**Kick-off: modular robot car**

Our customer sells building sets to schools and families, and packs its own kits. It wants a small robot race car that a child of six or over builds from powered modules and plain blocks. The child drives it by phone, or moves it by hand and lets it replay the movement. The same modules and blocks must serve in other builds. We deliver finished, tested modules and loose parts: 10,000 cars a year.

**Must fit**
- The customer's 20 mm grid: powered modules have 40 mm faces, with peg positions on a 20 mm square.
- The common toy cross axle, 4.8 mm across with 1.8 mm arms.
- Toy bricks with 8 mm stud pitch, on top of the car.
- Charging from 5 V, 0.5 A USB with a micro-B plug.

**Targets**
- Storage tray: 230 mm long, 90 mm wide, 100 mm high. Mass 320 g at most.
- Carries 100 g of bricks at 0.3 m/s on a level floor, and up a 15 degree ramp.
- Turns round inside a 450 mm circle.
- Clears objects 5 mm high under its body.
- One hour of play per charge, at 2 W on average.
- Withstands 60 N spread over the top as bricks are pressed on, and 40 N pressed down on one side of the nose, above the front wheels.
- A child who forces the steering, or drives into a wall, must not break the drive.

**Use**
- Powered modules join by hand in any quarter-turn and pass power and data. No loose cables outside.
- Dry indoor floors, 5 to 35 °C.
- Toy safety to EN 71 and EN IEC 62115. Nothing pushed into an opening for pegs may reach the battery.
- An adult can change the battery with a screwdriver.

**Cost**
Works cost of €45 per car, including tooling spread over three years. Watch the number of different tools, and buy standard drives where they fit.

**Design reasoning**

## What the floor and the child's hand ask

The loaded car weighs 380 g. On a 15 degree ramp it needs 0.38 × 9.81 × sin 15° = 0.96 N. I plan a 110 mm wheelbase with the top deck 40 mm ahead of the rear axle. Pressing 60 N on the deck then puts 60 × 40/110 = 22 N on the front axle and 38 N on the rear. About 40% of the loaded weight, 1.5 N, rests on the front tyres.

## Turning inside 450 mm

| Choice | Option | Result at the brief's limits |
|---|---|---|
| Steering | **Body bends at a pivot** | Needs 34.5 degrees of bend |
| | Front wheels on steered stubs | Needs about 38 degrees of lock; tyres clearing a 40 mm body make the car about 102 mm wide |
| | Fixed front wheels, skidding | Front tyres resist with 1.5 × 0.8 × 110 mm = 0.13 N m; rear grip makes only 0.05 N m |
| Drive | **Two motors in one module** | Car 206 mm long |
| | Two one-motor modules in a row | 246 mm long |
| | The same two side by side | 117 mm wide |
| Contacts | **Rings etched on a circuit board** | No separate ring pieces or tools |
| | Separate metal rings | More tools and assembly, against the cost aim |

So three 40 mm modules stand in a row: steering pivot, control cube, twin-motor module. Passive blocks form the nose, fin and spoiler. The fin stack reaches 86 mm; another 20 mm block would pass the 100 mm limit.

The pivot is 30 mm behind the front axle and 80 mm ahead of the rear one. At 45 degrees the front axle's middle runs at (80 + 30 cos 45°)/sin 45° = 143 mm radius, and the outer tyre sweeps a 367 mm circle. The module swings 90 degrees each way for other builds, but here a front tyre meets the cube's corner near 52 degrees. Firmware must stop at 45.

## A joint any way round

A plug with four lugs enters a round opening in any quarter position and turns 42 degrees to stops. Spring pins touch a centre dot and two rings, so they meet the right conductor in all four positions. Two pins share ground.

Sprung detents should hold about 0.45 N m at each joint, or 0.9 N m at the cube's two. Pressing 60 N on an outer stud row, 16 mm off centre, makes 0.96 N m, so detents alone would let go. The front and rear joints therefore stop opposite ways, and one stop always resists. Under the deck load the front joint bends with 22 × 50 = 1.1 N m, which puts about 16 N on each lower lug, or 3.5 MPa in shear.

## Steering that can be forced

The knuckle's tongue leaves 16.7 mm of height inside, so I buy a slim servo, 20 × 8.4 × 16.6 mm. Turning the front tyres at rest needs at most 1.5 × 0.8 × 42 mm = 0.05 N m. The servo gives 0.14 N m behind its fuse. Its potentiometer reads the angle when a child moves the nose.

A flexible acetal ring sits between servo and fork. Its two noses should slip from their notches at about 0.27 N m, before the gears suffer.

The deck load bends the pivot with 22 × 30 = 0.66 N m. A 16.2 mm collar above and a 4 mm steel dowel below, about 22 mm apart, take 30 N each and keep this off the servo shaft.

## Two motors across 40 mm

Motors end to end need 48 mm, and the module has 37 mm inside. They lie side by side instead, nose to tail, each geared 17:24 to a sleeve on the wheel axis.

- Ramp: 0.96 × 26.5/2 = 0.013 N m per wheel, against 0.024 rated and 0.075 peak.
- Speed: 120 rpm on 53 mm tyres gives 0.33 m/s.
- Each rear wheel carries 19 N under the deck load. The sleeve's outer seat takes 34 N and its inner seat 15 N. The axle sees 19 × 9.5 = 181 N mm at the sleeve's mouth, or 26 MPa.
- Back-EMF reads wheels turned by hand.

Pressing 40 N on one front block puts 27 N on the nearer wheel and bends the front axle to about 38 MPa.

## Pegs that grip and sockets that stay shut

A cross has only 0.03 mm of play per side in its socket. That fit, repeated in thousands of parts, calls for moulding. Slit pegs with small ribs supply the grip, about 9 N each. Module sockets are blind, 3.5 mm deep.

Solid blocks would weigh 118 g (112 cm³ × 1.05). Hollow ones come to about 55 g; without that saving the car would pass 320 g. Each hollow body is closed by a welded second piece.

| Pieces | Material | Process and what it asks |
|---|---|---|
| Cube housing, lid, coupling discs | ABS | Injection moulding; slides for the housing's sides; discs welded in |
| Knuckle, fork and motor shells | ABS | Injection moulding; split on the centre plane, drafted |
| Blocks, wedges, prisms, peg plates, stud plate | ABS | Injection moulding; hollow; weld ridges where two pieces join |
| Rims | ABS | Injection moulding; split slides for the tyre seat |
| Tyres, wire clamp | TPE | Injection moulding; tyre parts on its crown |
| Plugs, clutch parts, sleeves, axles | Acetal | Injection moulding; springy and low in friction |
| Pinions | PA6 | Injection moulding |
| Light guide | PC | Injection moulding, clear |
| Keypad | Silicone | Pressed |
| Battery pad | Foam | Die cut |
| Circuit boards | FR4 | Etched; electronic boards populated |

Bought: servo, two 12 mm gearmotors, battery, spring pins, wire plugs, USB and board connectors, dowel and screws.

## Power and wires

A 3.7 V, 750 mAh cell feeds a 5.1 V bus. All three drives stalled draw 1.41 A, which is 1.41 × 5.1/(0.85 × 3.3) = 2.6 A from a low cell rated for 3 A. Each drive has its own resetting fuse. The bus has another, because unused rings are exposed.

Three wires cross the pivot in a slack loop round a guard tube. Every lead ends in a keyed plug.

## Building and opening it

1. Weld the discs into the cube. Insert battery and power board, plug the leads through the open side, then screw in the lid with its control board.
2. Build the pivot upward from its lower fork: dowel, ring board, wire loop, lower knuckle, servo, coupling plug with its board, upper knuckle, clutch, upper fork.
3. Lay the motors in their base, roll the sleeves into mesh, add boards, grease and close.
4. Twist the modules together, peg on deck and blocks, then fit wheels and axles.

To change the battery, pull off the deck, which covers one lid screw, and the right rear wheel, which overlaps the lid. Then undo the two lid screws and lift out the boards.

## Check against the brief

| Target | Verdict |
|---|---|
| Grid, cross, studs, USB | Met: 40 mm faces, sockets on a 20 mm square, 4.8 × 1.8 mm cross, studs at 8 mm, micro-B at 0.5 A |
| Tray | Met: 206 × 77 × 86 mm in 230 × 90 × 100 mm |
| 320 g | Met by estimate: 280 g |
| 0.3 m/s with 100 g | 0.33 m/s at 120 rpm; not shown yet behind the diode and bridge, whose voltage drops must be worked in |
| 15 degree ramp | Missed from a level floor: the nose tip is 6.5 mm up and 50 mm ahead of the axle, where the ramp is 12 mm high as the tyres reach it. The low nose blocks must move up or go. Torque met; tyre grip to be tested |
| 450 mm circle | Geometry gives 367 mm; slip to be tested |
| 5 mm clearance | Met: 6.5 mm |
| One hour at 2 W | Met by calculation: 2.8 Wh × 0.85/2 W = 1.2 h |
| 60 N and 40 N | To be tested; axles reach 26 and 38 MPa |
| Forced steering, wall | To be tested |
| Quarter-turn joint, no outside cables | Met: four lugs, ring contacts, wires inside; a child's twist against 0.45 N m to be tested |
| Driving by phone, replay | Keys and sensing provided; radio and firmware aren't in the model yet and must be designed, then tested |
| Indoor use, 5 to 35 °C | To be tested |
| Toy safety | To be tested; module sockets are blind, and their 1 mm floors keep pegs from the battery |
| Battery change | Met: two screws, once the deck and one wheel are off |
| €45 | Not costed: parts, labour and tools for 28 injection-moulded shapes must be priced before release; served by bought drives, etched rings, one plug for both modules and one wedge tool for two colours |

Weak spots: friction and tolerance may spread the clutch's slip from 0.13 to 0.44 N m, so a loose one could slip at servo stall and a tight one overload the gears. The maker must state the gears' strength, and the ring's wall and tolerances be set so that both ends fit. The front wheels share one axle and scrub in bends. The pivot has no seal, and no brake when power is off.

design.py (build123d, millimetres) builds the pieces and their assembly, and ends with product, the parts list, where each made piece names the folder of its shop programs. Its other words: bodies: what moves as one, the first standing still; joins: how the copies of a body hold; joints: a tree, each at 0 in the pose drawn; couples: gears, screws, belts and cables; rolls: how it runs on the floor; cables: drawn only; order: each copy with the way it comes from, and how far; show: about six seconds of the product at work; along: threaded on before the wire is fixed; carries: the load of its use; yearly: how many are made in a year; spec: the ratings, loads, sizes and flows of such a product; drives: what moves each axis; tools: tool points with their payload. Part 1 of 2:

FILE: design.py
"""Race car from a modular robot kit: control cube, steering pivot, twin-motor module, pegged blocks and four wheels.

The nose points to -y, the car's left side to +x; the origin is on the floor under the control cube.
"""

from functools import cache
from math import acos, copysign, cos, degrees, radians, sin, sqrt, tan

from build123d import *


# ---------------------------------------------------------------- the kit's grid
GRID = 20  # edge of a small block
MODULE = 2 * GRID  # edge of an active module
STEP = GRID / 2  # cross sockets lie this far from a module face's centre lines
EDGE = 0.4  # radius on outer edges
WALL = 1.5
DRAFT = 0.6
PIVOT_DRAFT = 1
SEAM = 0.1  # play on each side of what a shell holds
CORNERS = [(x, y) for x in (-STEP, STEP) for y in (-STEP, STEP)]

# Toy cross axle, 4.8 across with 1.8 arms: axles, pegs and sockets share it
CROSS_SPAN, CROSS_ARM = 4.8, 1.8
PLAY = 0.03  # on each side of a cross in its socket; the moulds hold both to 0.02, as for toy bricks
GRIP = 0.04  # how far a socket presses in each rib of a slit peg, which then holds with about 9 N
PIN_GRIP = 0.04  # of dowel and motor shaft; walls at both ends keep dowel and pinion in place
LEAD = 0.3  # lead-in of sockets and pegs
PEG_LENGTH, PEG_TIP, PEG_DRAFT, PEG_RIB = 3.4, 0.7, 1, 1.1  # a peg, its tapered tip, and the width of its ribs
CORNER_SLIT, SLIT_DRAFT = 0.9, 2.5  # slit from corner to corner, at a peg's root; it widens as fast as the ribs rise, so that they strip
FORK_SLIT, FORK_SLIT_DEPTH = 0.8, 2.4  # slit between two prongs, where the mould parts through the peg
SOCKET_DEPTH, SOCKET_BOSS, STRAIGHT = 3.2, 6.8, 2.9  # a block's socket, and the part of it that has no draft
BLIND_DEPTH, BLIND_BACK = 3.5, 4.5  # a module's socket, and the back of the floor that shuts it off from the electrics

# Ultrasonic welds: an energy director is drawn as moulded; the 0.25 of it that reaches into the other piece melts into the flash gap
DIRECTOR, DIRECTOR_BASE, FLASH_GAP = 0.4, 0.42, 0.15

# ---------------------------------------------------------------- blocks
PEG_PLATE, REBATE, WELD_PLAY = 1.2, 0.6, 0.05  # welded plate that closes a block, its ledge and its play
BLOCK_WALL, SLOPE_WALL = 1.6, 1.2
LEDGE, PRISM_LEDGE = PEG_PLATE + FLASH_GAP, 0.4  # depth of the rebate, and width of the ledges under a prism's roof
LAND = 0.4  # blunt edge of a sharp corner
PRISM_HEIGHT = GRID * sin(radians(60))
WEDGE_ROOM = (-STEP + BLOCK_WALL, 6.6)  # mouth of the hollow, across the slope
ROOF_WALL = 1.3
WINDOW_WIDTH, WINDOW_FROM, WINDOW_TO = 5.2, SOCKET_BOSS / 2, 8.3  # core-out beside a prism's socket
END_WINDOW, SIDE_WINDOW, WINDOW_LENGTH = 4.6, 3.6, 4.4  # core-outs in a double block's top
WEB_LEVEL, WINDOW_FLOOR = 12.9, 14.1  # underside of the web that holds them, 0.5 over an axle, and their floor
AXLE_BORE = CROSS_SPAN + 0.25

# Toy brick studs: 4.88 x 1.7 at 8 pitch, which a brick's 12.8 between its walls grips
STUD_PITCH, STUD_D, STUD_HEIGHT, STUDS = 8, 4.88, 1.7, 5
PLATE_HEIGHT = 4

# ---------------------------------------------------------------- wheels
TYRE_D, TYRE_WIDTH, CROWN = 53, 16.6, 0.6
GROOVES, GROOVE_WIDTH, GROOVE_DEPTH, GROOVE_START = 40, 2.2, 0.3, 0.7
RIM_D, RIM_MOUTH, RIM_BORE, RIM_LIP = 44.4, 38.6, 37.6, 1.4
RIM_SEAT, TYRE_STRETCH = 41.6, 0.8  # the tyre's bore is 2% under its seat
RIM_KEYS, RIM_KEY = 4, 1.6  # ribs across the seat, which drive the tyre
BAR_WIDTH, BAR_BACK, BAR_FACE, BAR_BLEND, BAR_RISE = 9.6, -3.2, 1, 4, 1.2
BAR_SOCKET, BAR_SPOT = 15, 6.8
HUB_D, HUB_OUT, HUB_IN = 8.4, 4.5, -9.5
FINGER, HUB_SLOT, FINGER_GRIP = 3.6, 1, 1.3  # the slotted end of the hub, and the length of it that grips the axle with about 9 N
TRACK = 60
AXLE_Z = TYRE_D / 2  # height of the axles and of the modules' centres
FRONT_AXLE_Y, PIVOT_Y, REAR_AXLE_Y = -3.5 * GRID, -MODULE, MODULE
FRONT_WHEEL_TURN = 3
LONG_AXLE = 70
SHORT_AXLE, AXLE_HEAD_D, AXLE_HEAD = 22, 6.2, 1

# ---------------------------------------------------------------- twist coupling
DISC_D = 35.4
DISC_BOSS, DISC_BOSS_HEIGHT = 6.9, 4.6  # round each blind socket
NOTCH_R, CATCH_R, NOTCH_ANGLE = 7.9, 6.8, 46  # female opening: notches on the axes, catches on the diagonals
MOUTH_LEAD, MOUTH_FLARE = 0.5, 4  # lead-in of opening and plug, and the degrees that it adds on each side of a notch
TWIST, STOP_PLAY = 42, 0.5  # degrees from the notch until a lug stands at the stop behind its catch
DETENT_R, DETENT_D, DETENT_DEPTH, DETENT_FLANK = 9.6, 1.6, 0.45, 52
LEAF_LENGTH, LEAF_WIDTH, LEAF, LEAF_SLOT = 5.4, 4.2, 1.2, 0.9  # springs of the detents, 6 N each at the crest, which hold 0.45 N m
RING_DEPTH = 3  # the ring board below the face
CONTACT_RINGS = {"DATA": (0, 1.2), "+5V": (1.6, 3.3), "GND": (4, 5.6)}  # the board's own copper, under nickel and gold
COPPER = 0.03  # their height
BOARD = 1  # thickness of every circuit board
RING_WIDTH, RING_TAB, RING_SHOULDER, RING_LENGTH = 19, 7, 12.4, 30
RING_WIRES, STAKE_AT, STAKE_D, STAKE_HEAD_D, STAKE_HEAD = 13.7, 10, 1.4, 2.4, 0.5
NECK_R, LUG_R, LUG_ANGLE, LUG_FROM, NECK_LENGTH = 6.6, 7.7, 32, WALL + 0.05, 2.8  # male plug
LUG_FRONT, RAMP_LENGTH = 90 - TWIST - LUG_ANGLE / 2, 1.5  # direction of a lug's leading edge, whose ramp draws the detents in
PLUG_WIDTH, PLUG_HEIGHT = 23, 29.8
PIN_ROOM, DISC_RIB = (11.4, 8.4), 1  # hollow in the neck, and the ribs behind a disc's catches
EAR_WIDTH, EAR_FROM, EAR_DEPTH = 5, 8.7, 7  # the plug's screw ears
PIN_WORKING, PIN_BARREL, PIN_FOOT = 4.8, 1.48, 2  # spring pin, 6 mm free, which works from 5 to 4.65; end play adds 0.05
PIN_BOARD_DEPTH = PIN_WORKING - RING_DEPTH  # also the thickness of the plug's plate
SPRING_PINS = [("DATA", 0, 0), ("+5V", 0, 2.45), ("GND", -4.6, 0), ("GND", 4.6, 0)]
PIN_BOARD_NOTCH, MOTOR_BOARD_TOP, PLUG_STAKES = 5.6, 18, [(-9.4, 0), (9.4, 0)]

# Thread-forming screws, 2 mm
SCREW_D, PILOT_D, CLEAR_D, COUNTERBORE_D, SCREW_TUBE, SCREW_BOSS = 2, 1.6, 2.3, 4.1, 6.2, 4.6
SHORT_SCREW, LONG_SCREW = 6, 18
PLUG_SCREW_DEPTH, PLUG_SCREW_SEAT = 4.5, 16.2  # from the coupling face, and from the module's middle
LOCATOR_D, LOCATOR_HEIGHT = 2.4, 1.4  # posts of a lower shell that enter the corners of the upper one

# ---------------------------------------------------------------- pivot module
TONGUE_R, TONGUE_TOP, ARM_BOTTOM = STEP, STEP - 0.15, STEP + 0.15
SHOULDER_GAP, SHOULDER_LAND, SWING_GAP = 0.1, 1, 10.5
KNUCKLE_TOP, KNUCKLE_CORNER = 37.3, 1.2  # width across the knuckle's rounded corners, and their radius
SHOULDER_POST = (14.5, 17.7)
FORK_SCREW, FORK_SCREW_SEAT = (-4, -12.5), 11.6
ARM_ROOM_R, ARM_CORE, ARM_CORE_D, FORK_CORE_FROM = 8.2, (7, -8.9), 3.4, 8.7
SERVO_WIDTH, SERVO_HEIGHT, SERVO_NOSE, SERVO_LENGTH = 8.4, 16.6, 4.5, 20
TURRET_D, HUMP_D, HUMP_AT, TURRET_TOP = 8.2, 4.4, 5.2, 11.3
SPLINE_D, SPLINE_TEETH, SPLINE_FROM, SPLINE_TOP = 3.9, 15, 11.6, 14.5
COLLAR_R, COLLAR_BORE, COLLAR_TOP = ARM_ROOM_R - 0.11, 6.7, 11.4  # the upper journal, which keeps the chassis' load off the servo
HORN_R, HORN_FLOOR, HORN_TOP, HORN_BAR = 7.6, 1.1, 15.5, 2.4
CLUTCH_R, CLUTCH_WALL, CLUTCH_HEIGHT = 7.6, 0.9, 5  # slip ring, which lets go at 0.27 N m
LOZENGE, LOZENGE_BEND = (8, 6.4), 1.5  # half diagonals of its opening, and the radius behind each nose
NOSE_TIP, NOSE_FLAT, NOSE_FLANK = 8.4, 0.8, 35
DOWEL_D, DOWEL_LENGTH, DOWEL_FROM, JOURNAL_D, JOURNAL_END = 4, 8, 10, 6.6, 12.8
GUARD_D, GUARD_BORE = 8.8, 7.1  # tube that keeps the wires off the lower journal
LOOP_R, LEAD_WINDOW = 6.3, (3.8, 6)  # the wires' slack loop round it, and the window for them and their plug
LOOP_Z, WIRE_WAY, WAY_FLOOR = 14.6, 3.4, 16.5  # its level, and the channel that takes it through the lower fork
CLAMP_AT, WIRE_CLAMP = 9, (WIRE_WAY + 1.2, 5.6, 2)
STEER_RANGE = 90

# ---------------------------------------------------------------- motor module
SIDE_PAD = 0.3  # round pad on each side
GEAR_MODULE, PINION_TEETH, SLEEVE_TEETH, BACKLASH = 0.5, 17, 24, 0.1
GEAR_CENTRES = GEAR_MODULE * (PINION_TEETH + SLEEVE_TEETH) / 2
GEAR_FROM, GEAR_TO = 14, 18.2  # from the module's middle
HUB_RELIEF_D, HUB_RELIEF = 6.4, 0.4  # in the side wall, where the stub of a pinion's gate runs round
SLEEVE_D, SLEEVE_FROM, SLEEVE_SOCKET = 7.2, 5, 12
SEAT_D, SLEEVE_WAY = 7.45, 8  # the sleeve runs in two seats, and passes clear through the gear chamber's wall
MOTOR_FLATS, MOTOR_D, GEARBOX, MOTOR_LENGTH, MOTOR_TAIL = 10, 12, 9, 24, 1.2  # N20 frame
MOTOR_SHAFT_D, MOTOR_SHAFT_FLAT, MOTOR_BUSH_D = 3, 2.5, 4
MOTOR_FACE, SADDLE_AT, RIB = 12.6, 6.3, 1
MOTOR_SCREWS, MOTOR_POSTS = [(-16.2, 16.2), (16.2, -16.2)], [(17.7, 17.7), (-17.7, -17.7)]

# ---------------------------------------------------------------- control cube (z runs from its lid, on the car's right side)
CUBE_WALL, CUBE_FLOOR, LID_SIZE = 2.5, 2.9, 36.3
DISC_OPENING = 31.4
CUBE_HOLE, CUBE_HOLE_D = (17.2, 37.4), 2.8  # small hole in the front face's upper corner
LID_SCREW_Z, LID_SCREW_SEAT = 4.2, 18.3
CUBE_BOARD, POST_AT, POST_D, BOARD_HOLE = 30, 12, 4.4, 2.2
LONG_POST_D, PILOT_PIN_D, PILOT_PIN = 3.2, 1.4, 3.8  # their pins find the power board before the link meets
LEAD_NOTCH, BOARD_TAB = (2.2, 20), (12.6, 1.5)  # of the power board: for the leads, and between the socket pads
CONTROL_Z, POWER_Z, BATTERY_Z = 6.6, 14.9, 18.9
SHORT_POSTS = [(POST_AT, POST_AT), (-POST_AT, -POST_AT)]
LONG_POSTS = [(-13.2, 12.2), (13.2, -12.2)]  # beside the battery
KEYS = {"minus": (-9, 5.5), "power": (0, 5.5), "plus": (9, 5.5), "record": (-9, -2.5), "play": (9, -2.5)}
KEY_D, KEY_SHEET, SWITCH_HEIGHT = 5.8, 0.8, 2.05
KEY_PILLARS = [(x, 1.5) for x in (-12.6, -4.5, 4.5, 12.6)]
LAMP, LAMP_D, USB_AT, LINK_AT = (0, -2.5), 2.8, (0, -8.8), (8.5, -2)
USB_MOUTH, USB_PLAY = (8, 2.9), 0.3  # the socket's flared mouth, and its room on each side in the lid
GUIDE_D, LED_ROOM, KEY_PROUD = 5.2, (3, 1.2), 0.8
LINK_PITCH, LINK_SOCKET, LINK_PIN = 1.27, 4.3, 2.4  # 2 x 4 board-to-board connector
BATTERY, BATTERY_PAD, PAD_CORNER = (25, 30, 12), (14, 18, 4), 1.5  # the battery squeezes its pad by a quarter

# Keyed wire plugs, 1.2 pitch (Pico-EZmate): ways, x, y on the board, and the way that the wires leave
WIRE_D, WIRE_PITCH, WIRE_HEIGHT, PLUG_MOUTH = 0.7, 1.2, 0.9, 2.5
POWER_PLUGS = {"battery": (5, 3, 0, 0), "side": (3, -3, 4.5, 180), "rear": (3, 5.5, 10.9, 180), "front": (3, -5.5, -10.9, 0)}
PIVOT_PLUGS = {"servo": (4, -7.1, 11.2, 270), "bus": (3, 7.1, 11.2, 270)}
MOTOR_PLUGS = {"left": (2, 8.5, 9, 90), "right": (2, -6.2, 8.4, 180), "bus": (3, -8.3, 14.3, 0)}

X, Y, Z = Vector(1, 0, 0), Vector(0, 1, 0), Vector(0, 0, 1)
ON = (Align.CENTER, Align.CENTER, Align.MIN)
UNDER = (Align.CENTER, Align.CENTER, Align.MAX)


# ================================================================ shared features
def lean(length, angle=DRAFT):
    return length * tan(radians(angle))


def facing(origin, up, normal):
    """A plane by its normal and its y direction."""
    return Plane(origin, x_dir=Vector(up).cross(Vector(normal)), z_dir=normal)


def rib(x0, x1, y0, y1, tip, root):
    """A drafted rib that has these sizes at its tip and thickens toward its root."""
    more = 2 * lean(abs(root - tip))
    with BuildPart() as p:
        with BuildSketch(Plane(((x0 + x1) / 2, (y0 + y1) / 2, root), x_dir=X, z_dir=Z if tip > root else -Z)):
            Rectangle(abs(x1 - x0) + more, abs(y1 - y0) + more)
        extrude(amount=abs(root - tip), taper=DRAFT)
    return p.part


def boss(x, y, d, tip, root):
    """A drafted round boss or core pin, d across at its tip."""
    with BuildPart() as p:
        with Locations(Plane((x, y, root), x_dir=X, z_dir=Z if tip > root else -Z)):
            Cone(d / 2 + lean(abs(root - tip)), d / 2, abs(root - tip), align=ON)
    return p.part


def bore(d, depth, drafted=False):
    """A round hole with its lead-in, from z = 0 down."""
    with BuildPart() as p:
        if drafted:
            Cone(d / 2 - lean(depth / 2), d / 2 + lean(depth / 2), depth, align=UNDER)
        else:
            Cylinder(d / 2, depth, align=UNDER)
        Cone(d / 2, d / 2 + LEAD, LEAD, align=UNDER)
    return p.part


@cache
def cross(more=0.0, tips=None):
    """The cross section, grown all round by more, or by another amount at its tips."""
    with BuildSketch() as s:
        Rectangle(2 * CROSS_SPAN, CROSS_ARM + 2 * more)
        Rectangle(CROSS_ARM + 2 * more, 2 * CROSS_SPAN)
        Circle(CROSS_SPAN / 2 + (more if tips is None else tips), mode=Mode.INTERSECT)
    return s.sketch


@cache
def socket(depth=SOCKET_DEPTH):
    """A cross socket from z = 0 down: lead-in, then draft, and straight at its deep end."""
    straight, drafted = Pos(Z=STRAIGHT - depth) * cross(PLAY), depth - SOCKET_DEPTH
    sections = [cross(LEAD), *([Pos(Z=-LEAD) * cross(PLAY + lean(drafted))] if drafted > 0.1 else []), straight]
    with BuildPart() as p:
        loft(sections, ruled=True)
        extrude(straight, -STRAIGHT)
    return p.part


@cache
def peg_ribs():
    """Two ribs on the arms along y, which swell toward the tip of a peg that points down from z = 0."""
    r, crest, shoulder = CROSS_SPAN / 2, CROSS_SPAN / 2 + PLAY + GRIP, PEG_TIP - PEG_LENGTH
    with BuildPart() as p:
        with BuildSketch(Plane.XZ):
            Polygon((r - 0.6, 0), (r - 0.04, 0), (crest, shoulder + 0.25), (crest, shoulder), (r - LEAD, -PEG_LENGTH), (r - 0.6, -PEG_LENGTH), align=None)
        revolve(axis=Axis.Z)
        Box(PEG_RIB, 2 * CROSS_SPAN, 2 * PEG_LENGTH, mode=Mode.INTERSECT)
    return p.part


@cache
def plain_peg():
    """A drafted cross with a tapered tip, from z = 0 down."""
    with BuildPart() as p:
        loft([cross(), Pos(Z=PEG_TIP - PEG_LENGTH) * cross(-lean(PEG_LENGTH - PEG_TIP, PEG_DRAFT)), Pos(Z=-PEG_LENGTH) * cross(-LEAD / 1.5)], ruled=True)
    return p.part


@cache
def peg():
    """A slit from corner to corner makes two springs of the cross, with two ribs each."""
    with BuildPart() as p:
        add([plain_peg(), peg_ribs(), peg_ribs().rotate(Axis.Z, 90)])
        with BuildSketch():
            Rectangle(2 * CROSS_SPAN, CORNER_SLIT, rotation=45)
        extrude(amount=-PEG_LENGTH, taper=-SLIT_DRAFT, mode=Mode.SUBTRACT)
    return p.part


@cache
def forked_peg():
    """For a mould that opens along x: the arms along y go on as two ribbed prongs, and the others end where the slit begins."""
    root = FORK_SLIT_DEPTH - PEG_LENGTH
    with BuildPart() as p:
        add([plain_peg(), peg_ribs()])
        with BuildSketch(Plane.XZ):
            Polygon((CROSS_ARM / 2, -PEG_LENGTH), (CROSS_SPAN / 2, -PEG_LENGTH), (CROSS_SPAN / 2, root + LEAD), (CROSS_ARM / 2, root - LEAD), align=None)
            mirror(about=Plane.YZ)
        extrude(amount=CROSS_SPAN, both=True, mode=Mode.SUBTRACT)
        with BuildSketch(Plane.YZ):
            with Locations((0, -PEG_LENGTH)):
                SlotOverall(2 * FORK_SLIT_DEPTH, FORK_SLIT, rotation=90)
        extrude(amount=CROSS_SPAN, both=True, mode=Mode.SUBTRACT)
    return p.part


def director_section():
    with BuildSketch() as s:
        Polygon((-DIRECTOR_BASE / 2, 0), (DIRECTOR_BASE / 2, 0), (0, DIRECTOR), align=None)
    return s.sketch


def director(length):
    """A straight energy director along x, on z = 0."""
    with BuildPart() as p:
        extrude(Plane.YZ * director_section(), length / 2, both=True)
    return p.part


def stakes(places, seat, staked):
    """Pins through a circuit board that lies at z = seat: tall as moulded, with heads as staked."""
    with BuildPart() as p:
        with Locations(*[(x, y, seat) for x, y in places]):
            Cylinder(STAKE_D / 2, BOARD + (0 if staked else STAKE_HEAD * (STAKE_HEAD_D / STAKE_D) ** 2), align=ON)
            if staked:
                with Locations((0, 0, BOARD)):
                    Cylinder(STAKE_HEAD_D / 2, STAKE_HEAD, align=ON)
    return p.part


def sector(r0, r1, middle, angle):
    """Part of a ring, centred on the direction middle."""
    with BuildSketch() as s:
        Circle(r1)
        if r0:
            Circle(r0, mode=Mode.SUBTRACT)
        Polygon((0, 0), *[(2 * r1 * cos(radians(a)), 2 * r1 * sin(radians(a))) for a in (middle - angle / 2, middle + angle / 2)], align=None, mode=Mode.INTERSECT)
    return s.sketch


def above(part, z):
    """The edges of a part that rise above z."""
    return [e for e in part.edges() if e.center().Z > z]


# ================================================================ blocks (the peg face lies on z = 0)
def peg_plate(x, y0, y1, pegs):
    """It closes a hollow that reaches to x and from y0 to y1; its energy directors run under the middle of the ledge."""
    middle, y = (REBATE - WELD_PLAY) / 2, (y1 - y0) / 2
    with BuildPart() as p:
        with BuildSketch():
            with Locations((0, (y0 + y1) / 2)):
                Rectangle(2 * (x + REBATE - WELD_PLAY), 2 * (y + REBATE - WELD_PLAY))
        extrude(amount=PEG_PLATE)
        with Locations((0, (y0 + y1) / 2, PEG_PLATE)):
            with Locations((0, -y - middle), (0, y + middle)):
                add(director(2 * x))
            with Locations((-x - middle, 0), (x + middle, 0)):
                add(director(2 * y), rotation=(0, 0, 90))
        with Locations(*pegs):
            add(peg())
    return p.part


def rebate(x, y0, y1):
    """The seat of such a plate, with its lead-in."""
    with BuildPart() as p:
        with Locations((0, (y0 + y1) / 2)):
            Box(2 * (x + REBATE), y1 - y0 + 2 * REBATE, LEDGE, align=ON)
        with BuildSketch():
            with Locations((0, (y0 + y1) / 2)):
                Rectangle(2 * (x + REBATE + 0.15), y1 - y0 + 2 * (REBATE + 0.15))
        extrude(amount=0.3, taper=30)
    return p.part


BLOCK_MOUTH, WEDGE_MOUTH = (GRID - BLOCK_WALL, BLOCK_WALL - STEP, STEP - BLOCK_WALL), (STEP - BLOCK_WALL, *WEDGE_ROOM)


def make_block_plate():
    return peg_plate(*BLOCK_MOUTH, [(-STEP, 0), (STEP, 0)])


def make_wedge_plate():
    return peg_plate(*WEDGE_MOUTH, [(0, 0)])


BLOCK_SIDES = [facing((x, s * STEP, STEP), Z, s * Y) for s in (-1, 1) for x in (-STEP, 0, STEP)]
BLOCK_ENDS = [facing((s * GRID, 0, STEP), Z, s * X) for s in (-1, 1)]


@cache
def block_hollow():
    """The room in a double block: a web under the top, and a pad behind each side socket."""
    length, width, top, half = GRID - BLOCK_WALL, STEP - BLOCK_WALL, GRID - BLOCK_WALL, SOCKET_BOSS / 2
    pad = STEP - SOCKET_DEPTH + lean(top)
    with BuildPart() as p:
        with BuildSketch(Plane.XY.offset(LEDGE)):
            Rectangle(2 * length, 2 * width)
        extrude(amount=top - LEDGE, taper=DRAFT)
        add(rebate(*BLOCK_MOUTH))
        add(rib(-GRID, GRID, -half, half, WEB_LEVEL, GRID), mode=Mode.SUBTRACT)
        for x in (-STEP, 0, STEP):
            add(rib(x - half, x + half, -STEP, STEP, WEB_LEVEL, GRID), mode=Mode.SUBTRACT)
            for s in (-1, 1):
                add(rib(x - half, x + half, s * pad, s * STEP, STEP - half, GRID), mode=Mode.SUBTRACT)
        for s in (-1, 1):
            add(rib(s * (STEP + pad), s * GRID, -half, half, STEP - half, GRID), mode=Mode.SUBTRACT)
        for x in (-STEP, 0, STEP):
            add(boss(x, 0, AXLE_BORE, GRID - SOCKET_DEPTH, WEB_LEVEL))
    return p.part


def double_block(for_axle):
    inner = STEP - WALL - WINDOW_LENGTH
    with BuildPart() as p:
        Box(MODULE, GRID, GRID, align=ON)
        fillet(above(p.part, 0.1), EDGE)
        add(block_hollow(), mode=Mode.SUBTRACT)
        for face in BLOCK_SIDES + BLOCK_ENDS:
            with Locations(face):
                add(bore(AXLE_BORE, SOCKET_DEPTH) if for_axle and face.origin.X == 0 else socket(), mode=Mode.SUBTRACT)
        with Locations(*[(x, 0, GRID) for x in (-STEP, 0, STEP)]):
            add(socket(), mode=Mode.SUBTRACT)
        for s in (-1, 1):
            add(rib(s * (STEP + inner), s * (GRID - WALL), -END_WINDOW / 2, END_WINDOW / 2, WINDOW_FLOOR, GRID), mode=Mode.SUBTRACT)
            for x in (-STEP, 0, STEP):
                add(rib(x - SIDE_WINDOW / 2, x + SIDE_WINDOW / 2, s * inner, s * (STEP - WALL), WINDOW_FLOOR, GRID), mode=Mode.SUBTRACT)
    return p.part


def make_double_block():
    return double_block(False)


def make_axle_block():
    """The middle hole is round: the front axle turns in it."""
    return double_block(True)


def prism_solid(outline, half_width):
    """An outline in y and z, drawn along x between two drafted ends."""
    with BuildPart() as p:
        with BuildSketch(Plane.YZ):
            Polygon(*outline, align=None)
        extrude(amount=GRID, both=True)
        with BuildSketch():
            Rectangle(2 * half_width, 2 * MODULE)
        extrude(amount=MODULE, taper=DRAFT, mode=Mode.INTERSECT)
    return p.part


def window(to=WINDOW_TO):
    """The opening between a socket's boss and the prism's edge."""
    with BuildSketch() as s:
        with Locations((0, to / 2)):
            Rectangle(WINDOW_WIDTH, to)
        Circle(WINDOW_FROM, mode=Mode.SUBTRACT)
    return s.sketch


WEDGE_FACE = facing((0, -STEP, STEP), Z, -Y)
WEDGE_ROOF = STEP - SLOPE_WALL * sqrt(2)  # y + z of the slope's inner face


@cache
def wedge_window():
    """A pocket that stops 1 mm short of the socket's depth, or at the slope."""
    with BuildPart() as p:
        extrude(WEDGE_FACE * window(), 1 - SOCKET_DEPTH)
        add(prism_solid([(-GRID, 0), (WEDGE_ROOF, 0), (-GRID, WEDGE_ROOF + GRID)], STEP), mode=Mode.INTERSECT)
    return p.part


def make_wedge():
    """Right-angled prism: pegged on one short side, with a socket in the other."""
    (y0, y1), half = WEDGE_ROOM, STEP - BLOCK_WALL
    back = y0 + lean(GRID)
    with BuildPart() as p:
        add(prism_solid([(-STEP, 0), (STEP - LAND, 0), (STEP - LAND, LAND), (-STEP, GRID)], STEP))
        fillet(above(p.part, 2 * LAND), LEAD)
        with BuildPart(mode=Mode.SUBTRACT):
            add(prism_solid([(y0, 0), (y1, 0), (y1, WEDGE_ROOF - y1), (back, WEDGE_ROOF - back)], half))
            add(rebate(*WEDGE_MOUTH))
            add(rib(-SOCKET_BOSS / 2 - 0.2, SOCKET_BOSS / 2 + 0.2, -GRID, SOCKET_DEPTH - STEP - lean(GRID), STEP - SOCKET_BOSS / 2, GRID), mode=Mode.SUBTRACT)
        with Locations(WEDGE_FACE):
            add(socket(), mode=Mode.SUBTRACT)
        add(wedge_window(), mode=Mode.SUBTRACT)
    return p.part


# An equilateral prism has a peg and two sockets at 120 degrees. Slides pull only square to the mould,
# so it is parted into a frame with one socket and a roof with the other and the peg
PRISM_FACES = [facing((0, s * STEP / 2, PRISM_HEIGHT / 2), (0, -s * cos(radians(60)), sin(radians(60))), (0, s * sin(radians(60)), cos(radians(60)))) for s in (-1, 1)]
ROOF_IN_PRISM, FRAME_IN_PRISM = [facing(face.origin, face.y_dir, -face.z_dir).location for face in PRISM_FACES]
UNDERSIDE = facing((0, 0, 0), Y, -Z)
TRIANGLE = [(-STEP, 0), (STEP, 0), (0, PRISM_HEIGHT)]


def between_ends(z0, z1):
    """The room between the frame's two ends, from z0 away from its socket face to z1."""
    half = STEP - BLOCK_WALL
    return rib(-half, half, -GRID, GRID, z0, z1)


def socket_face(window_to):
    """Boss, socket and window in a prism's wall on z = 0."""
    Cylinder(SOCKET_BOSS / 2, SOCKET_DEPTH, align=ON)
    with Locations(UNDERSIDE):
        add(socket(), mode=Mode.SUBTRACT)
    extrude(window(window_to), ROOF_WALL, mode=Mode.SUBTRACT)


def make_prism():
    """The frame: one side and both triangular ends, with ledges for the roof and energy directors under its two feet."""
    foot = STEP - LAND * tan(radians(30))
    with BuildPart() as p:
        add(prism_solid([(-foot, 0), (foot, 0), (foot, LAND), (0, PRISM_HEIGHT), (-foot, LAND)], STEP))
        fillet(above(p.part, 2 * LAND), LEAD)
        add(between_ends(PEG_PLATE, GRID), mode=Mode.SUBTRACT)
        with BuildPart():
            add(prism_solid([(y, z - 2 * (ROOF_WALL - WELD_PLAY)) for y, z in TRIANGLE], STEP - 1))
            add(rib(BLOCK_WALL + PRISM_LEDGE - STEP, STEP - BLOCK_WALL - PRISM_LEDGE, -GRID, GRID, 0, GRID), mode=Mode.SUBTRACT)
            split(bisect_by=Plane.XY.offset(PEG_PLATE))
        with Locations((0, 0, PEG_PLATE - FLASH_GAP)):
            with GridLocations(STEP + 0.6, 2 * (STEP - PEG_PLATE * tan(radians(30))) - ROOF_WALL / cos(radians(30)), 2, 2):
                Box(STEP / 2, 2 * DIRECTOR_BASE, FLASH_GAP, align=ON, mode=Mode.SUBTRACT)  # flash trap
                add(director(STEP / 2 - 0.4))
        socket_face(WINDOW_TO)
    return p.part


def make_prism_roof():
    """The other two sides: the socket on z = 0, the peg on the slope at -y."""
    away = 2 * ROOF_WALL * PRISM_FACES[1].z_dir
    with BuildPart() as p:
        with BuildSketch(Plane.YZ) as section:
            Polygon(*TRIANGLE, align=None)
            Polygon(*[(y + away.Y, z + away.Z) for y, z in TRIANGLE], align=None, mode=Mode.SUBTRACT)
            fillet(section.vertices().sort_by(Axis.X)[0], LEAD)
        extrude(amount=STEP, both=True, taper=DRAFT)
        with Locations(PRISM_FACES[1]):
            add(between_ends(-PEG_PLATE, -GRID), mode=Mode.INTERSECT)
        with Locations(PRISM_FACES[0].offset(-0.04) * Rot(X=180)):
            add(forked_peg())
        socket_face(STEP)  # the frame's edge closes this window
    return p.part


def make_stud_plate():
    ceiling = PLATE_HEIGHT - WALL
    with BuildPart() as p:
        with BuildSketch():
            RectangleRounded(MODULE, MODULE, EDGE)
        extrude(amount=PLATE_HEIGHT, taper=DRAFT)
        with GridLocations(STUD_PITCH, STUD_PITCH, STUDS, STUDS) as studs:
            with Locations((0, 0, PLATE_HEIGHT)):
                Cylinder(STUD_D / 2, STUD_HEIGHT, align=ON)
        fillet(p.edges().group_by(Axis.Z)[-1], 0.2)
        fillet(p.faces().filter_by(Plane.XY).sort_by(SortBy.AREA)[-2].outer_wire().edges(), 0.25)
        with BuildSketch():
            Rectangle(MODULE - 2 * WALL, MODULE - 2 * WALL)
        extrude(amount=ceiling, taper=DRAFT, mode=Mode.SUBTRACT)
        # Studs are cored from below, except over the pegs
        with Locations(*[s.position + ceiling * Z for s in studs.locations if not abs(s.position.X) == abs(s.position.Y) == STUD_PITCH]):
            Cylinder(1.2, STUD_HEIGHT, align=ON, mode=Mode.SUBTRACT)
        with Locations(*[(x, y, ceiling) for x, y in CORNERS]):
            Cone(3, 3.1, ceiling, align=UNDER)
        with Locations(*CORNERS):
            add(peg())
    return p.part


# ================================================================ wheels (axis z, the outer side toward +z)
@cache
def hub_bore():
    """The cross through a hub, down to its inner lead-in: it slides in the outer part, and closes in on the arms' tips along the fingers."""
    root, grip = HUB_IN + FINGER, cross(PLAY, -GRIP)
    levels = [(HUB_OUT, cross(LEAD)), (HUB_OUT - LEAD, cross(PLAY + lean(HUB_OUT - root))), (root, cross(PLAY)), (HUB_IN + FINGER_GRIP, grip), (HUB_IN + MOUTH_LEAD, grip)]
    with BuildPart() as p:
        loft([Pos(Z=z) * section for z, section in levels], ruled=True)
    return p.part


def rim_bar():
    """The bar across a rim, with rounded edges; its face rises to the bore in a blend."""
    bore_r, blend = RIM_BORE / 2, BAR_RISE
    with BuildSketch() as openings:
        Circle(bore_r + EDGE)
        Rectangle(RIM_D, BAR_WIDTH, mode=Mode.SUBTRACT)
        fillet(openings.vertices(), BAR_BLEND)
    with BuildPart() as p:
        with BuildSketch(Plane.XZ):
            with BuildLine():
                Polyline((bore_r - blend, BAR_FACE), (0, BAR_FACE), (0, BAR_BACK), (bore_r + 1, BAR_BACK), (bore_r + 1, BAR_FACE + blend), (bore_r, BAR_FACE + blend))
                SagittaArc((bore_r, BAR_FACE + blend), (bore_r - blend, BAR_FACE), 0.28)
            make_face()
        revolve(axis=Axis.Z)
        extrude(offset(openings.sketch, EDGE, mode=Mode.PRIVATE), TYRE_WIDTH, both=True, mode=Mode.SUBTRACT)
        with BuildPart() as flat:
            with BuildSketch(Plane.XY.offset(BAR_BACK)):
                Circle(bore_r + 1)
                add(openings.sketch, mode=Mode.SUBTRACT)
            extrude(amount=BAR_FACE - BAR_BACK)
            fillet([e for wire in flat.faces().sort_by(Axis.Z)[-1].inner_wires() for e in wire.edges()], EDGE)
    return p.part


def make_rim():
    half, lip, bore_r = TYRE_WIDTH / 2, TYRE_WIDTH / 2 - RIM_LIP, RIM_BORE / 2
    with BuildPart() as p:
        with BuildSketch(Plane.XZ) as ring:
            Polygon((bore_r, BAR_BACK), (RIM_MOUTH / 2, -half), (RIM_D / 2, -half), (RIM_D / 2, -lip), (RIM_SEAT / 2, -lip),
                    (RIM_SEAT / 2, lip), (RIM_D / 2, lip), (RIM_D / 2, half), (RIM_MOUTH / 2, half), (bore_r, BAR_FACE + BAR_RISE), align=None)
            fillet([v for v in ring.vertices() if abs(v.Y) == half and v.X < RIM_SEAT / 2], 0.7)
        revolve(axis=Axis.Z)
        with PolarLocations(RIM_SEAT / 2, RIM_KEYS):
            Box(RIM_KEY, RIM_KEY, 2 * lip)
        add(rim_bar())
        with Locations((0, 0, BAR_FACE)):
            Cone(BAR_WIDTH / 2 - EDGE - 0.05, HUB_D / 2, HUB_OUT - BAR_FACE, align=ON)
        with Locations((0, 0, BAR_BACK)):
            Cone(HUB_D / 2 - 0.2, HUB_D / 2, BAR_BACK - HUB_IN, align=UNDER)
        fillet([e for e in p.edges().filter_by(GeomType.CIRCLE) if abs(e.center().Z - HUB_OUT) < 0.01], 0.8)
        add(hub_bore(), mode=Mode.SUBTRACT)
        loft([Pos(Z=HUB_IN) * cross(LEAD), Pos(Z=HUB_IN + MOUTH_LEAD) * cross(PLAY, -GRIP)], ruled=True, mode=Mode.SUBTRACT)
        with PolarLocations(0, 2, 45, 180):
            add(rib(-HUB_D, HUB_D, -HUB_SLOT / 2, HUB_SLOT / 2, HUB_IN + FINGER, HUB_IN), mode=Mode.SUBTRACT)
        with Locations((-BAR_SOCKET, 0, BAR_FACE), (BAR_SOCKET, 0, BAR_FACE)):
            Cone(BAR_SPOT / 2 - 0.3, BAR_SPOT / 2, 0.3, align=UNDER, mode=Mode.SUBTRACT)
            with Locations((0, 0, -0.3)):
                add(socket(BAR_FACE - 0.3 - BAR_BACK), mode=Mode.SUBTRACT)
        for s in (-1, 1):  # the spots run up through the blend
            add(boss(s * BAR_SOCKET, 0, BAR_SPOT, BAR_FACE, BAR_FACE + BAR_RISE), mode=Mode.SUBTRACT)
        for s in (-1, 1):  # core-outs in the bar's back
            add(rib(s * 5.6, s * 11, -3, 3, BAR_FACE - 1.8, BAR_BACK), mode=Mode.SUBTRACT)
    return p.part


def make_tyre():
    half, lip, r = TYRE_WIDTH / 2, TYRE_WIDTH / 2 - RIM_LIP, TYRE_D / 2
    seat, shoulder = (RIM_SEAT - TYRE_STRETCH) / 2, r - CROWN
    with BuildPart() as groove:
        with BuildSketch(Plane((r - GROOVE_DEPTH + 0.15, 0, 0), x_dir=(-CROWN, 0, half), z_dir=(half, 0, CROWN))):
            with Locations((GROOVE_START + half, 0)):
                SlotOverall(2 * half, GROOVE_WIDTH)
        extrude(amount=2)
    with BuildPart() as p:
        with BuildSketch(Plane.XZ) as section:
            with BuildLine():
                Polyline((shoulder, half), (RIM_D / 2, half), (RIM_D / 2, lip), (seat, lip), (seat, -lip), (RIM_D / 2, -lip), (RIM_D / 2, -half), (shoulder, -half))
                ThreePointArc((shoulder, -half), (r, 0), (shoulder, half))
            make_face()
            chamfer([v for v in section.vertices() if v.X < seat + 0.1], 0.5)
        revolve(axis=Axis.Z)
        with PolarLocations(RIM_SEAT / 2, RIM_KEYS):
            Box(RIM_KEY, RIM_KEY, TYRE_WIDTH, mode=Mode.SUBTRACT)
        with PolarLocations(0, GROOVES):
            add([groove.part, groove.part.rotate(Axis.X, 180).rotate(Axis.Z, 180 / GROOVES)], mode=Mode.SUBTRACT)
    return p.part


def make_long_axle():
    """Axis along x."""
    straight = LONG_AXLE / 2 - LEAD
    with BuildPart() as p:
        extrude(Plane.YZ * cross(), straight, both=True)
        for s in (-1, 1):
            loft([Plane.YZ.offset(s * straight) * cross(), Plane.YZ.offset(s * LONG_AXLE / 2) * cross(-LEAD / 1.5)], ruled=True)
    return p.part


def make_headed_axle():
    """Axis along x; the head bears on x = 0, and the forked tip grips in the sleeve."""
    shank = SHORT_AXLE - PEG_LENGTH
    with BuildPart() as p:
        with Locations(Plane.YZ):
            Cylinder(AXLE_HEAD_D / 2, AXLE_HEAD, align=ON)
        chamfer(p.faces().sort_by(Axis.X)[-1].edges(), 0.2)
        extrude(Plane.YZ * cross(), shank, dir=-X)
        with Locations(facing((-shank, 0, 0), Y, X)):
            add(forked_peg())
    return p.part


# ================================================================ twist coupling (the module's face on z = 0, its inside toward +z)
@cache
def bayonet_opening(flared=False):
    lead, flare = (MOUTH_LEAD, MOUTH_FLARE) if flared else (0, 0)
    with BuildSketch() as s:
        Circle(CATCH_R + 2 * lead)
        for middle in range(0, 360, 90):
            add(sector(0, NOTCH_R + lead, middle, NOTCH_ANGLE + 2 * flare))
    return s.sketch


@cache
def bayonet_room():
    """The opening with its lead-in, and the lugs' way behind the catches, which ends at a stop."""
    sweep = TWIST + LUG_ANGLE / 2 + STOP_PLAY
    with BuildPart() as p:
        loft([bayonet_opening(flared=True), Pos(Z=MOUTH_LEAD) * bayonet_opening()], ruled=True)
        extrude(bayonet_opening(), RING_DEPTH)
        for notch in range(0, 360, 90):
            extrude(Pos(Z=WALL) * sector(0, NOTCH_R, notch + sweep / 2, sweep), RING_DEPTH - WALL)
    return p.part


def detents(sink):
    """Four cones on the diagonals, which rise DETENT_DEPTH toward sink."""
    run = DETENT_DEPTH / tan(radians(DETENT_FLANK))
    with BuildPart() as p:
        with PolarLocations(DETENT_R, 4, 45):
            Cone(DETENT_D / 2 + run / 2, DETENT_D / 2 - run, 1.5 * DETENT_DEPTH, rotation=(0 if sink > 0 else 180, 0, 0), align=ON)
    return p.part.moved(Pos(Z=-sink * DETENT_DEPTH / 2))


def make_coupling_disc(staked=True):
    """Female face of the control cube; two pins are heat-staked over its ring board, and four arcs on its back weld it in."""
    places, arc = [(0, -STAKE_AT), (0, STAKE_AT)], 60
    with BuildPart() as p:
        Cylinder(DISC_D / 2, WALL, align=ON)
        chamfer(p.faces().sort_by(Axis.Z)[0].edges(), 0.12)
        Cylinder(NOTCH_R + 1.3, RING_DEPTH, align=ON)
        for turn in (-45, 45):
            Box(GRID + 4, DISC_RIB, RING_DEPTH, rotation=(0, 0, turn), align=ON)
        with Locations(*CORNERS):
            Cylinder(DISC_BOSS / 2, DISC_BOSS_HEIGHT, align=ON)
        with Locations(*places):
            Cylinder(STAKE_HEAD_D / 2, RING_DEPTH, align=ON)
        add(stakes(places, RING_DEPTH, staked))
        for middle in range(0, 360, 90):
            revolve(Rot(Z=middle - arc / 2) * (Plane.XZ * Pos((DISC_D + DISC_OPENING) / 4, WALL) * director_section()), Axis.Z, arc)
        add(bayonet_room(), mode=Mode.SUBTRACT)
        add(detents(1), mode=Mode.SUBTRACT)
        with Locations(*[facing((x, y, 0), Y, -Z) for x, y in CORNERS]):
            add(socket(BLIND_DEPTH), mode=Mode.SUBTRACT)
    return p.part


def leaves(more, clear):
    """The four detent leaves, grown by more except at their roots, and cut back to the radius clear."""
    at, tip = DETENT_R * cos(radians(45)), 1.1
    with BuildSketch() as s:
        with Locations((at, at + LEAF_LENGTH)):
            Rectangle(LEAF_WIDTH + 2 * more, LEAF_LENGTH + tip + more, align=(Align.CENTER, Align.MAX))
        Circle(clear, mode=Mode.SUBTRACT)
        mirror(about=Plane.YZ)
        mirror(about=Plane.XZ)
    return s.sketch


def lug_windows(inner):
    """The openings in the plug's plate behind its lugs."""
    with BuildSketch() as s:
        for turn in range(0, 360, 90):
            add(sector(inner, LUG_R + 0.1, turn + LUG_FRONT + LUG_ANGLE / 2, LUG_ANGLE + 2))
    return s.sketch


def make_coupling_plug(staked=True):
    """Male face: a neck with four ramped lugs, which guides the spring pins, four detents on leaves, two ears for the shells' screws,
    and two pins that are heat-staked over the module's board."""
    floor, hole = WALL - NECK_LENGTH, PIN_BARREL / 2 + 0.06
    with BuildPart() as lug:
        with BuildSketch(Plane.XZ):
            Polygon((NECK_R - 1, -LUG_FROM), (LUG_R, -LUG_FROM), (LUG_R, MOUTH_LEAD - NECK_LENGTH), (LUG_R - MOUTH_LEAD, -NECK_LENGTH), (NECK_R - 1, -NECK_LENGTH), align=None)
        revolve(axis=Axis.Z, revolution_arc=LUG_ANGLE)
        with BuildSketch(Plane.YZ):
            Polygon((0, -LUG_FROM - DETENT_DEPTH), (RAMP_LENGTH, -LUG_FROM), (0, -LUG_FROM), align=None)
        extrude(amount=2 * LUG_R, dir=X, mode=Mode.SUBTRACT)
    with BuildPart() as p:
        Cylinder(NECK_R, NECK_LENGTH, align=UNDER)
        chamfer(p.edges().group_by(Axis.Z)[0], MOUTH_LEAD)
        Box(PLUG_WIDTH, PLUG_HEIGHT, PIN_BOARD_DEPTH, align=ON)
        with PolarLocations(0, 4, LUG_FRONT):
            add(lug.part)
        extrude(lug_windows(NECK_R), PIN_BOARD_DEPTH, mode=Mode.SUBTRACT)
        with BuildSketch(Plane.XY.offset(floor)):
            SlotOverall(*PIN_ROOM)
        extrude(amount=EAR_DEPTH, mode=Mode.SUBTRACT)
        with Locations(*[(x, y, floor) for _, x, y in SPRING_PINS]):
            Cylinder(hole, WALL, align=UNDER, mode=Mode.SUBTRACT)
            Cone(hole, hole + 0.25, 0.4, align=UNDER, mode=Mode.SUBTRACT)
        extrude(leaves(LEAF_SLOT, NECK_R), PIN_BOARD_DEPTH, dir=Z, mode=Mode.SUBTRACT)
        extrude(leaves(0, LUG_R + 0.3), LEAF, dir=Z)
        add(detents(-1))
        for s in (-1, 1):
            add(rib(-EAR_WIDTH / 2, EAR_WIDTH / 2, s * (EAR_FROM + lean(EAR_DEPTH)), s * (PLUG_HEIGHT / 2 - lean(EAR_DEPTH - PIN_BOARD_DEPTH)), EAR_DEPTH, PIN_BOARD_DEPTH))
            with Locations(facing((0, s * PLUG_HEIGHT / 2, PLUG_SCREW_DEPTH), Z, s * Y)):
                add(bore(PILOT_D, 5.3), mode=Mode.SUBTRACT)
        add(stakes(PLUG_STAKES, PIN_BOARD_DEPTH, staked))
    return p.part


def make_ring_board():
    """The rings are on top; the wires leave the tab at -y."""
    w, tab, neck, end = RING_WIDTH / 2, RING_TAB / 2, RING_TAB / 2 + 1.7, RING_LENGTH / 2
    with BuildPart() as p:
        with BuildSketch() as s:
            Polygon((0, 0), (w, 0), (w, 3), (neck, 7.4), (neck, RING_SHOULDER), (tab, RING_SHOULDER), (tab, end), (0, end), align=None)
            mirror(about=Plane.YZ)
            mirror(about=Plane.XZ)
            fillet([v for v in s.vertices() if abs(abs(v.X) - tab) + abs(abs(v.Y) - RING_SHOULDER) < 0.01], 0.5)
            with Locations((0, -STAKE_AT), (0, STAKE_AT)):
                Circle(STAKE_D / 2 + 0.05, mode=Mode.SUBTRACT)
        extrude(amount=BOARD)
        with BuildSketch(Plane.XY.offset(BOARD)):
            for inner, outer in reversed(CONTACT_RINGS.values()):
                Circle(outer)
                if inner:
                    Circle(inner, mode=Mode.SUBTRACT)
        extrude(amount=COPPER)
    return p.part


def pin_board(top):
    """A motion module's board: spring pins on its underside, notched for the plug's ears. Below the seam it stays inside the plug's outline,
    so that both slide into the lower shell together; its headers stand above the drives."""
    bottom = 2 * SEAM - PLUG_HEIGHT / 2
    with BuildPart() as p:
        with BuildSketch():
            with Locations((0, (top + bottom) / 2)):
                RectangleRounded(PLUG_WIDTH - 2 * SEAM, top - bottom, 1)
            with Locations(*[(0, s * (EAR_FROM - 0.15 + STEP)) for s in (-1, 1)]):
                RectangleRounded(PIN_BOARD_NOTCH, GRID, 0.5, mode=Mode.SUBTRACT)
            with Locations(*PLUG_STAKES):
                Circle(STAKE_D / 2 + 0.05, mode=Mode.SUBTRACT)
        extrude(amount=BOARD)
    return p.part


def make_pivot_board():
    return pin_board(PLUG_HEIGHT / 2 - 2 * SEAM)


def make_motor_board():
    return pin_board(MOTOR_BOARD_TOP)


# ================================================================ shells (the seam on z = 0, the module's top or bottom at z = GRID)
CEILING = GRID - WALL


def locators(inside, places, root):
    """Posts on a lower shell's wall; their tapered tips stand past the seam, within the outline inside."""
    with BuildPart() as p:
        with Locations(*places):
            Cone(LOCATOR_D / 2 - 0.7, LOCATOR_D / 2, LOCATOR_HEIGHT, align=UNDER)
        extrude(inside, -LOCATOR_HEIGHT, mode=Mode.INTERSECT)
        for x, y in places:
            add(boss(x, y, LOCATOR_D, 0, root))
    return p.part


def plug_notch(s):
    return rib(-PLUG_WIDTH / 2 - SEAM, PLUG_WIDTH / 2 + SEAM, s * (GRID - PIN_BOARD_DEPTH), s * (GRID + 1), PLUG_HEIGHT / 2 + SEAM, -LOCATOR_HEIGHT)


def male_face(s):
    """Notch and screw seat for a coupling plug in the wall at y = s * GRID."""
    y = s * (GRID - PLUG_SCREW_DEPTH)
    add(boss(0, y, SCREW_TUBE, PLUG_HEIGHT / 2, CEILING))
    add(boss(0, y, COUNTERBORE_D, PLUG_SCREW_SEAT, GRID), mode=Mode.SUBTRACT)
    with Locations((0, y, PLUG_HEIGHT / 2)):
        Cylinder(CLEAR_D / 2, WALL, align=ON, mode=Mode.SUBTRACT)
    add(plug_notch(s), mode=Mode.SUBTRACT)


def female_ribs(s, reach):
    """Socket pads out to x = reach, two slotted ribs for a ring board and a rib that stops a lug, on the wall at y = s * GRID."""
    front, inner, wall = GRID - RING_DEPTH, STEP - SOCKET_BOSS / 2, s * (CEILING + 0.5)
    stop = Vector(CATCH_R, 0).rotate(Axis.Z, TWIST + LUG_ANGLE / 2)
    with BuildPart() as p:
        for side in (-1, 1):
            add(rib(side * inner, side * reach, s * (GRID - BLIND_BACK), wall, inner, CEILING))
            add(rib(side * (RING_TAB / 2 + 0.2), side * (RING_TAB / 2 + 1.4), s * (front - BOARD - 1.5), wall, RING_SHOULDER - 3, CEILING))
        add(rib(s * (stop.X - 0.4), s * (RING_TAB / 2 + 1.4), s * (front + 2 * SEAM), wall, stop.Y - 0.2, CEILING))
        with Locations((0, s * (front - BOARD / 2), 0)):
            Box(2 * inner - 1, BOARD + 2 * SEAM, RING_SHOULDER + 0.25, align=ON, mode=Mode.SUBTRACT)
    return p.part


def female_face(s):
    """Bayonet opening, detents and two blind cross sockets in the wall at y = s * GRID."""
    face = facing((0, s * GRID, 0), Z, -s * Y)
    with Locations(face):
        add(bayonet_room(), mode=Mode.SUBTRACT)
    with Locations(face.offset(lean(DETENT_R))):
        add(detents(1), mode=Mode.SUBTRACT)
    with Locations(*[facing((x, s * GRID, STEP), Z, s * Y) for x in (-STEP, STEP)]):
        add(socket(BLIND_DEPTH), mode=Mode.SUBTRACT)


def hinge_outline(s, inset, cut=0):
    """A pivot half seen from above: its face at y = s * GRID, 45 degree shoulders, and the tongue round the axis; cut leaves off what lies that near the axis."""
    r, back, off = TONGUE_R - inset, GRID - inset, SHOULDER_GAP + inset * sqrt(2)
    wide = back - off - SHOULDER_LAND
    with BuildSketch() as sk:
        with BuildLine():
            Polyline(*[(x, s * y) for x, y in [(r, 0), (r, r + off), (wide, wide + off), (wide, back), (-wide, back), (-wide, wide + off), (-r, r + off), (-r, 0)]])
            ThreePointArc((-r, 0), (0, -s * r), (r, 0))
        make_face()
        if cut:
            Rectangle(MODULE, 2 * cut, mode=Mode.SUBTRACT)
    return Sketch([f if f.normal_at().Z > 0 else -f for f in sk.faces()])


def hinge_body(s, inset, cut=0):
    """That outline drawn up from the seam, with its draft."""
    with BuildPart() as p:
        extrude(hinge_outline(s, inset, cut), GRID - inset)
        draft([f for f in p.faces() if abs(f.normal_at().Z) < 0.5], Plane.XY, PIVOT_DRAFT)
    return p.part


def swing_room(s, inset, z0, z1):
    """Where the other half swings: all on the tongue's side of the shoulders, from z0 to z1; it widens toward z1."""
    near = SWING_GAP + inset
    with BuildPart() as p:
        with BuildSketch(Plane.YZ):
            Polygon((-s * MODULE, z0), (s * near, z0), (s * (near + lean(abs(z1 - z0), PIVOT_DRAFT)), z1), (-s * MODULE, z1), align=None)
        extrude(amount=MODULE, both=True)
    return p.part

def knuckle_body(inset):
    with BuildPart() as p:
        add(hinge_body(1, inset))
        add(swing_room(1, inset, TONGUE_TOP - inset, GRID), mode=Mode.SUBTRACT)
    return p.part


def knuckle(upper):
    """Rear half of the pivot: it holds the servo, the board and the coupling plug."""
    roof, cheek = TONGUE_TOP - WALL, SERVO_WIDTH / 2 + SEAM
    with BuildPart() as p:
        add(knuckle_body(0))
        fillet(p.edges().group_by(Axis.Z)[-1], LEAD)
        with BuildSketch(Plane.XZ):
            RectangleRounded(KNUCKLE_TOP, MODULE + SEAM, KNUCKLE_CORNER)
            Rectangle(MODULE, 2 * (GRID - KNUCKLE_CORNER))
        extrude(amount=MODULE, both=True, mode=Mode.INTERSECT)
        add(knuckle_body(WALL), mode=Mode.SUBTRACT)
        add(rib(-2, 2, SWING_GAP + 1, GRID - PLUG_SCREW_DEPTH, PLUG_HEIGHT / 2, CEILING))  # ties the screw seat to the shoulder
        male_face(1)
        for s in (-1, 1):  # the servo's cradle
            add(rib(s * cheek, s * (cheek + 1.2), 7.5, 11, roof - 2, roof))
            add(rib(s * cheek, s * (cheek + 1.2), -SERVO_NOSE - 1, -2, roof - 2, roof))
        add(rib(-cheek - 1.2, cheek + 1.2, -SERVO_NOSE - SEAM, -SERVO_NOSE - 1.2, roof - 2, roof))
        if upper:
            with BuildSketch(Plane.XZ):
                Polygon((COLLAR_BORE, TONGUE_TOP), (COLLAR_R, TONGUE_TOP), (COLLAR_R, COLLAR_TOP - LEAD), (COLLAR_R - LEAD, COLLAR_TOP), (COLLAR_BORE, COLLAR_TOP), align=None)
            revolve(axis=Axis.Z)
            with BuildSketch(Plane.XY.offset(roof)):
                add(turret(0.1))
            extrude(amount=COLLAR_TOP - roof, mode=Mode.SUBTRACT)
        else:
            for places, root in (([(s * SHOULDER_POST[0], SHOULDER_POST[1]) for s in (-1, 1)], CEILING), ([(0, WALL + 0.3 - TONGUE_R)], roof)):
                add(locators(hinge_outline(1, WALL + SEAM), places, root))
            add(boss(0, 0, JOURNAL_D, JOURNAL_END, TONGUE_TOP))
            with Locations((0, 0, JOURNAL_END)):
                add(bore(DOWEL_D + 0.2, JOURNAL_END - DOWEL_FROM + 0.2), mode=Mode.SUBTRACT)
            with BuildSketch(Plane.XY.offset(roof)):
                with Locations((-LOOP_R, 1.2)):
                    RectangleRounded(*LEAD_WINDOW, 0.6)
            extrude(amount=WALL, mode=Mode.SUBTRACT)
    return p.part


def make_upper_knuckle():
    return knuckle(True)


def make_lower_knuckle():
    return knuckle(False)


def noses(more):
    """The two ramped noses of the clutch ring, or the fork's notches for them; they lie across the car, where the collar bears least."""
    tip, foot = NOSE_TIP + more, CLUTCH_R - CLUTCH_WALL / 2
    half = NOSE_FLAT / 2 + (tip - foot) / tan(radians(NOSE_FLANK))
    with BuildSketch() as s:
        with PolarLocations(0, 2, 90):
            Polygon((-half, foot), (half, foot), (NOSE_FLAT / 2, tip), (-NOSE_FLAT / 2, tip), align=None)
    return s.sketch


def fork(upper):
    """Front half of the pivot: an arm over or under the knuckle, and the female face that carries the nose."""
    x, y = FORK_SCREW[0] * (1 if upper else -1), FORK_SCREW[1]
    with BuildPart() as p:
        add(hinge_body(-1, 0))
        fillet(p.edges().group_by(Axis.Z)[-1], LEAD)
        add(hinge_body(-1, WALL, SWING_GAP + 0.1 + WALL), mode=Mode.SUBTRACT)
        with BuildPart():
            add(female_ribs(-1, GRID))
            add(hinge_body(-1, WALL / 2), mode=Mode.INTERSECT)
        add(boss(x, y, SCREW_BOSS - 0.4, 0, CEILING))
        if upper:
            add(boss(x, y, SCREW_TUBE, ARM_BOTTOM, CEILING))
        add(swing_room(-1, 0, ARM_BOTTOM, -LOCATOR_HEIGHT), mode=Mode.SUBTRACT)
        add(boss(0, 0, 2 * (ARM_ROOM_R - lean(CEILING - ARM_BOTTOM)), CEILING, ARM_BOTTOM), mode=Mode.SUBTRACT)
        for s in (-1, 1):
            add(boss(s * ARM_CORE[0], ARM_CORE[1], ARM_CORE_D - 0.4, CEILING, ARM_BOTTOM), mode=Mode.SUBTRACT)
        female_face(-1)
        if upper:
            add(boss(x, y, COUNTERBORE_D, FORK_SCREW_SEAT, GRID), mode=Mode.SUBTRACT)
            add(boss(x, y, CLEAR_D, FORK_SCREW_SEAT, 0), mode=Mode.SUBTRACT)
            notch = SPLINE_FROM + HORN_FLOOR + CLUTCH_HEIGHT + 0.2 - ARM_BOTTOM
            extrude(Pos(Z=ARM_BOTTOM) * noses(lean(notch)), notch, taper=DRAFT, mode=Mode.SUBTRACT)
        else:
            with Locations(facing((x, y, 0), Y, -Z)):
                add(bore(PILOT_D, 7.5), mode=Mode.SUBTRACT)
            add(boss(x, y, 2.4, FORK_CORE_FROM, GRID), mode=Mode.SUBTRACT)
            add(locators(hinge_outline(-1, WALL + SEAM), [(s * SHOULDER_POST[0], -SHOULDER_POST[1]) for s in (-1, 1)], CEILING))
            add(boss(0, 0, GUARD_D, ARM_BOTTOM + SEAM, CEILING))
            with Locations(facing((0, 0, ARM_BOTTOM + SEAM), Y, -Z)):
                add(bore(GUARD_BORE, JOURNAL_END - ARM_BOTTOM, drafted=True), mode=Mode.SUBTRACT)
            with Locations(facing((0, 0, JOURNAL_END + 0.1), Y, -Z)):
                add(bore(DOWEL_D - PIN_GRIP, DOWEL_FROM + DOWEL_LENGTH - JOURNAL_END - 0.1), mode=Mode.SUBTRACT)
            add(rib(-WIRE_WAY / 2, WIRE_WAY / 2, -ARM_ROOM_R + 1, y - 0.5, WAY_FLOOR, 0), mode=Mode.SUBTRACT)  # way for the wires
            add(rib(0.1 - WIRE_CLAMP[0] / 2, WIRE_CLAMP[0] / 2 - 0.1, -CLAMP_AT - 0.06, 0.06 - CLAMP_AT - WIRE_CLAMP[2], WAY_FLOOR, 0), mode=Mode.SUBTRACT)
    return p.part


def make_upper_fork():
    return fork(True)


def make_lower_fork():
    return fork(False)


def make_wire_clamp():
    """Soft fork that straddles the wires; its seat in the lower fork squeezes it shut. It stands on y = 0"""
    width, height, thickness = WIRE_CLAMP
    with BuildPart() as p:
        with BuildSketch() as s:
            with Locations((0, height / 2)):
                Rectangle(width, height)
            SlotCenterToCenter(2 * (WAY_FLOOR - LOOP_Z + WIRE_PITCH + 0.3), WIRE_D + 0.05, rotation=90, mode=Mode.SUBTRACT)
            chamfer(s.vertices().group_by(Axis.Y)[0], LEAD)
        extrude(amount=thickness)
    return p.part


def spline(more):
    with BuildSketch() as s:
        points = [((SPLINE_D / 2 + more - 0.25 * (k % 2)) * cos(a), (SPLINE_D / 2 + more - 0.25 * (k % 2)) * sin(a)) for k in range(2 * SPLINE_TEETH) for a in [radians(k * 180 / SPLINE_TEETH)]]
        Polygon(*points, align=None)
    return s.sketch


def make_clutch_horn():
    """Its floor carries the clutch ring, and its bar turns it. z = 0 is its top."""
    height = HORN_TOP - SPLINE_FROM
    with BuildPart() as p:
        with Locations((0, 0, -height)):
            Cylinder(HORN_R, HORN_FLOOR, align=ON)
            Cylinder(JOURNAL_D / 2, height, align=ON)
            Box(HORN_BAR, 2 * (CLUTCH_R - CLUTCH_WALL - 2 * SEAM), height, align=ON)
        extrude(Pos(Z=SPLINE_TOP - HORN_TOP) * spline(-0.02), SPLINE_FROM - SPLINE_TOP, mode=Mode.SUBTRACT)
        Hole(CLEAR_D / 2)
    return p.part


def make_clutch_ring():
    """Under a knock its noses leave the fork's notches before the servo's gears suffer, and its slot slides on the horn's bar.
    Its four sides are straight, so that they cannot bow out and wedge in the fork's bore."""
    x, y = LOZENGE
    with BuildSketch() as opening:
        Polygon((x, 0), (0, y), (-x, 0), (0, -y), align=None)
        Rectangle(HORN_BAR + SEAM, 2 * (CLUTCH_R - CLUTCH_WALL))
        outline = offset(amount=CLUTCH_WALL, kind=Kind.INTERSECTION, mode=Mode.PRIVATE)
        for axis, radius in ((Axis.X, LOZENGE_BEND), (Axis.Y, LEAD)):
            corners = opening.vertices().group_by(axis)
            fillet(corners[0] + corners[-1], radius)
    with BuildPart() as p:
        with BuildSketch():
            Circle(CLUTCH_R)
            add(noses(0))
            add(outline, mode=Mode.INTERSECT)
            add(opening.sketch, mode=Mode.SUBTRACT)
        extrude(amount=CLUTCH_HEIGHT)
    return p.part


def motor_outline(inset):
    with BuildSketch() as s:
        RectangleRounded(MODULE - 2 * inset, MODULE - 2 * inset, max(1.2 - inset, 0.5))
    return s.sketch
